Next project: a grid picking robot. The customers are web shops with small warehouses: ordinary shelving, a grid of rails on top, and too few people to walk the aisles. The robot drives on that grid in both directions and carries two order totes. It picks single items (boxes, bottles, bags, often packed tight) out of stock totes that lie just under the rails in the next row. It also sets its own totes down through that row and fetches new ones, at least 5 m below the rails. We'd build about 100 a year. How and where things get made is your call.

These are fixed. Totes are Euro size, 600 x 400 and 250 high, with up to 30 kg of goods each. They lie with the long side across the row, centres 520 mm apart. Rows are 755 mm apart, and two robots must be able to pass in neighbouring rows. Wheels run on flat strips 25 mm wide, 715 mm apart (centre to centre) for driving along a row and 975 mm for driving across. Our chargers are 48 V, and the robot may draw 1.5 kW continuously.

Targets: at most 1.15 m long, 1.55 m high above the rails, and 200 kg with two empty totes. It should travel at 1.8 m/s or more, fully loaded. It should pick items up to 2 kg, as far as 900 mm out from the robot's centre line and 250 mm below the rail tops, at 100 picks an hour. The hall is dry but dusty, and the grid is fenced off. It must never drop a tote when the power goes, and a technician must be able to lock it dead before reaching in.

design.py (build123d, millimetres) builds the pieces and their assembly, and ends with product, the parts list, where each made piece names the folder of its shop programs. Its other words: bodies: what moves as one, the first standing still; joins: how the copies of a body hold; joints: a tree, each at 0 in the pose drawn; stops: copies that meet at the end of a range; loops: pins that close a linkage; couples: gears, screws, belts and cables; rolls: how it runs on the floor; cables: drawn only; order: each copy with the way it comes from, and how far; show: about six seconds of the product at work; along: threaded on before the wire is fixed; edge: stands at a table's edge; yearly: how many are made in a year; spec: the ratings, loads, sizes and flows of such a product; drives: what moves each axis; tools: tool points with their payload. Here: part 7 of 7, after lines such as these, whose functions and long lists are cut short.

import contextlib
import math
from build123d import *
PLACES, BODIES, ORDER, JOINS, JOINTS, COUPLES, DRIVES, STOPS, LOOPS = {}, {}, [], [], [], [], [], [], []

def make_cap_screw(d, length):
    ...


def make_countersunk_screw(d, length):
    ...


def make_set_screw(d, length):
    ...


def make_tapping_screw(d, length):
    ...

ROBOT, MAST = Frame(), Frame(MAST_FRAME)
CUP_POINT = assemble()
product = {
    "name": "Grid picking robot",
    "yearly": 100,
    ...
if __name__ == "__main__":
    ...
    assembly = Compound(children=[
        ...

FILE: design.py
        *[at * part for part in [make_cap_screw(6, 35)] for at in PLACES["Cap screw M6x35"]],  # Cap screw M6x35
        *[at * part for part in [make_countersunk_screw(3, 10)] for at in PLACES["Countersunk screw M3x10"]],  # Countersunk screw M3x10
        *[at * part for part in [make_countersunk_screw(3, 12)] for at in PLACES["Countersunk screw M3x12"]],  # Countersunk screw M3x12
        *[at * part for part in [make_countersunk_screw(3, 14)] for at in PLACES["Countersunk screw M3x14"]],  # Countersunk screw M3x14
        *[at * part for part in [make_countersunk_screw(3, 16)] for at in PLACES["Countersunk screw M3x16"]],  # Countersunk screw M3x16
        *[at * part for part in [make_countersunk_screw(3, 20)] for at in PLACES["Countersunk screw M3x20"]],  # Countersunk screw M3x20
        *[at * part for part in [make_countersunk_screw(3, 8)] for at in PLACES["Countersunk screw M3x8"]],  # Countersunk screw M3x8
        *[at * part for part in [make_countersunk_screw(4, 10)] for at in PLACES["Countersunk screw M4x10"]],  # Countersunk screw M4x10
        *[at * part for part in [make_countersunk_screw(4, 12)] for at in PLACES["Countersunk screw M4x12"]],  # Countersunk screw M4x12
        *[at * part for part in [make_countersunk_screw(4, 14)] for at in PLACES["Countersunk screw M4x14"]],  # Countersunk screw M4x14
        *[at * part for part in [make_countersunk_screw(4, 16)] for at in PLACES["Countersunk screw M4x16"]],  # Countersunk screw M4x16
        *[at * part for part in [make_countersunk_screw(4, 8)] for at in PLACES["Countersunk screw M4x8"]],  # Countersunk screw M4x8
        *[at * part for part in [make_countersunk_screw(5, 16)] for at in PLACES["Countersunk screw M5x16"]],  # Countersunk screw M5x16
        *[at * part for part in [make_countersunk_screw(5, 20)] for at in PLACES["Countersunk screw M5x20"]],  # Countersunk screw M5x20
        *[at * part for part in [make_countersunk_screw(5, 25)] for at in PLACES["Countersunk screw M5x25"]],  # Countersunk screw M5x25
        *[at * part for part in [make_countersunk_screw(5, 30)] for at in PLACES["Countersunk screw M5x30"]],  # Countersunk screw M5x30
        *[at * part for part in [make_countersunk_screw(6, 25)] for at in PLACES["Countersunk screw M6x25"]],  # Countersunk screw M6x25
        *[at * part for part in [make_countersunk_screw(6, 35)] for at in PLACES["Countersunk screw M6x35"]],  # Countersunk screw M6x35
        *[at * part for part in [make_set_screw(3, 4)] for at in PLACES["Set screw M3x4"]],  # Set screw M3x4
        *[at * part for part in [make_set_screw(4, 10)] for at in PLACES["Set screw M4x10"]],  # Set screw M4x10
        *[at * part for part in [make_set_screw(4, 16)] for at in PLACES["Set screw M4x16"]],  # Set screw M4x16
        *[at * part for part in [make_set_screw(4, 4)] for at in PLACES["Set screw M4x4"]],  # Set screw M4x4
        *[at * part for part in [make_set_screw(4, 5)] for at in PLACES["Set screw M4x5"]],  # Set screw M4x5
        *[at * part for part in [make_set_screw(4, 6)] for at in PLACES["Set screw M4x6"]],  # Set screw M4x6
        *[at * part for part in [make_set_screw(5, 10)] for at in PLACES["Set screw M5x10"]],  # Set screw M5x10
        *[at * part for part in [make_tapping_screw(2.9, 13)] for at in PLACES["Tapping screw 2.9x13"]],  # Tapping screw 2.9x13
    ])
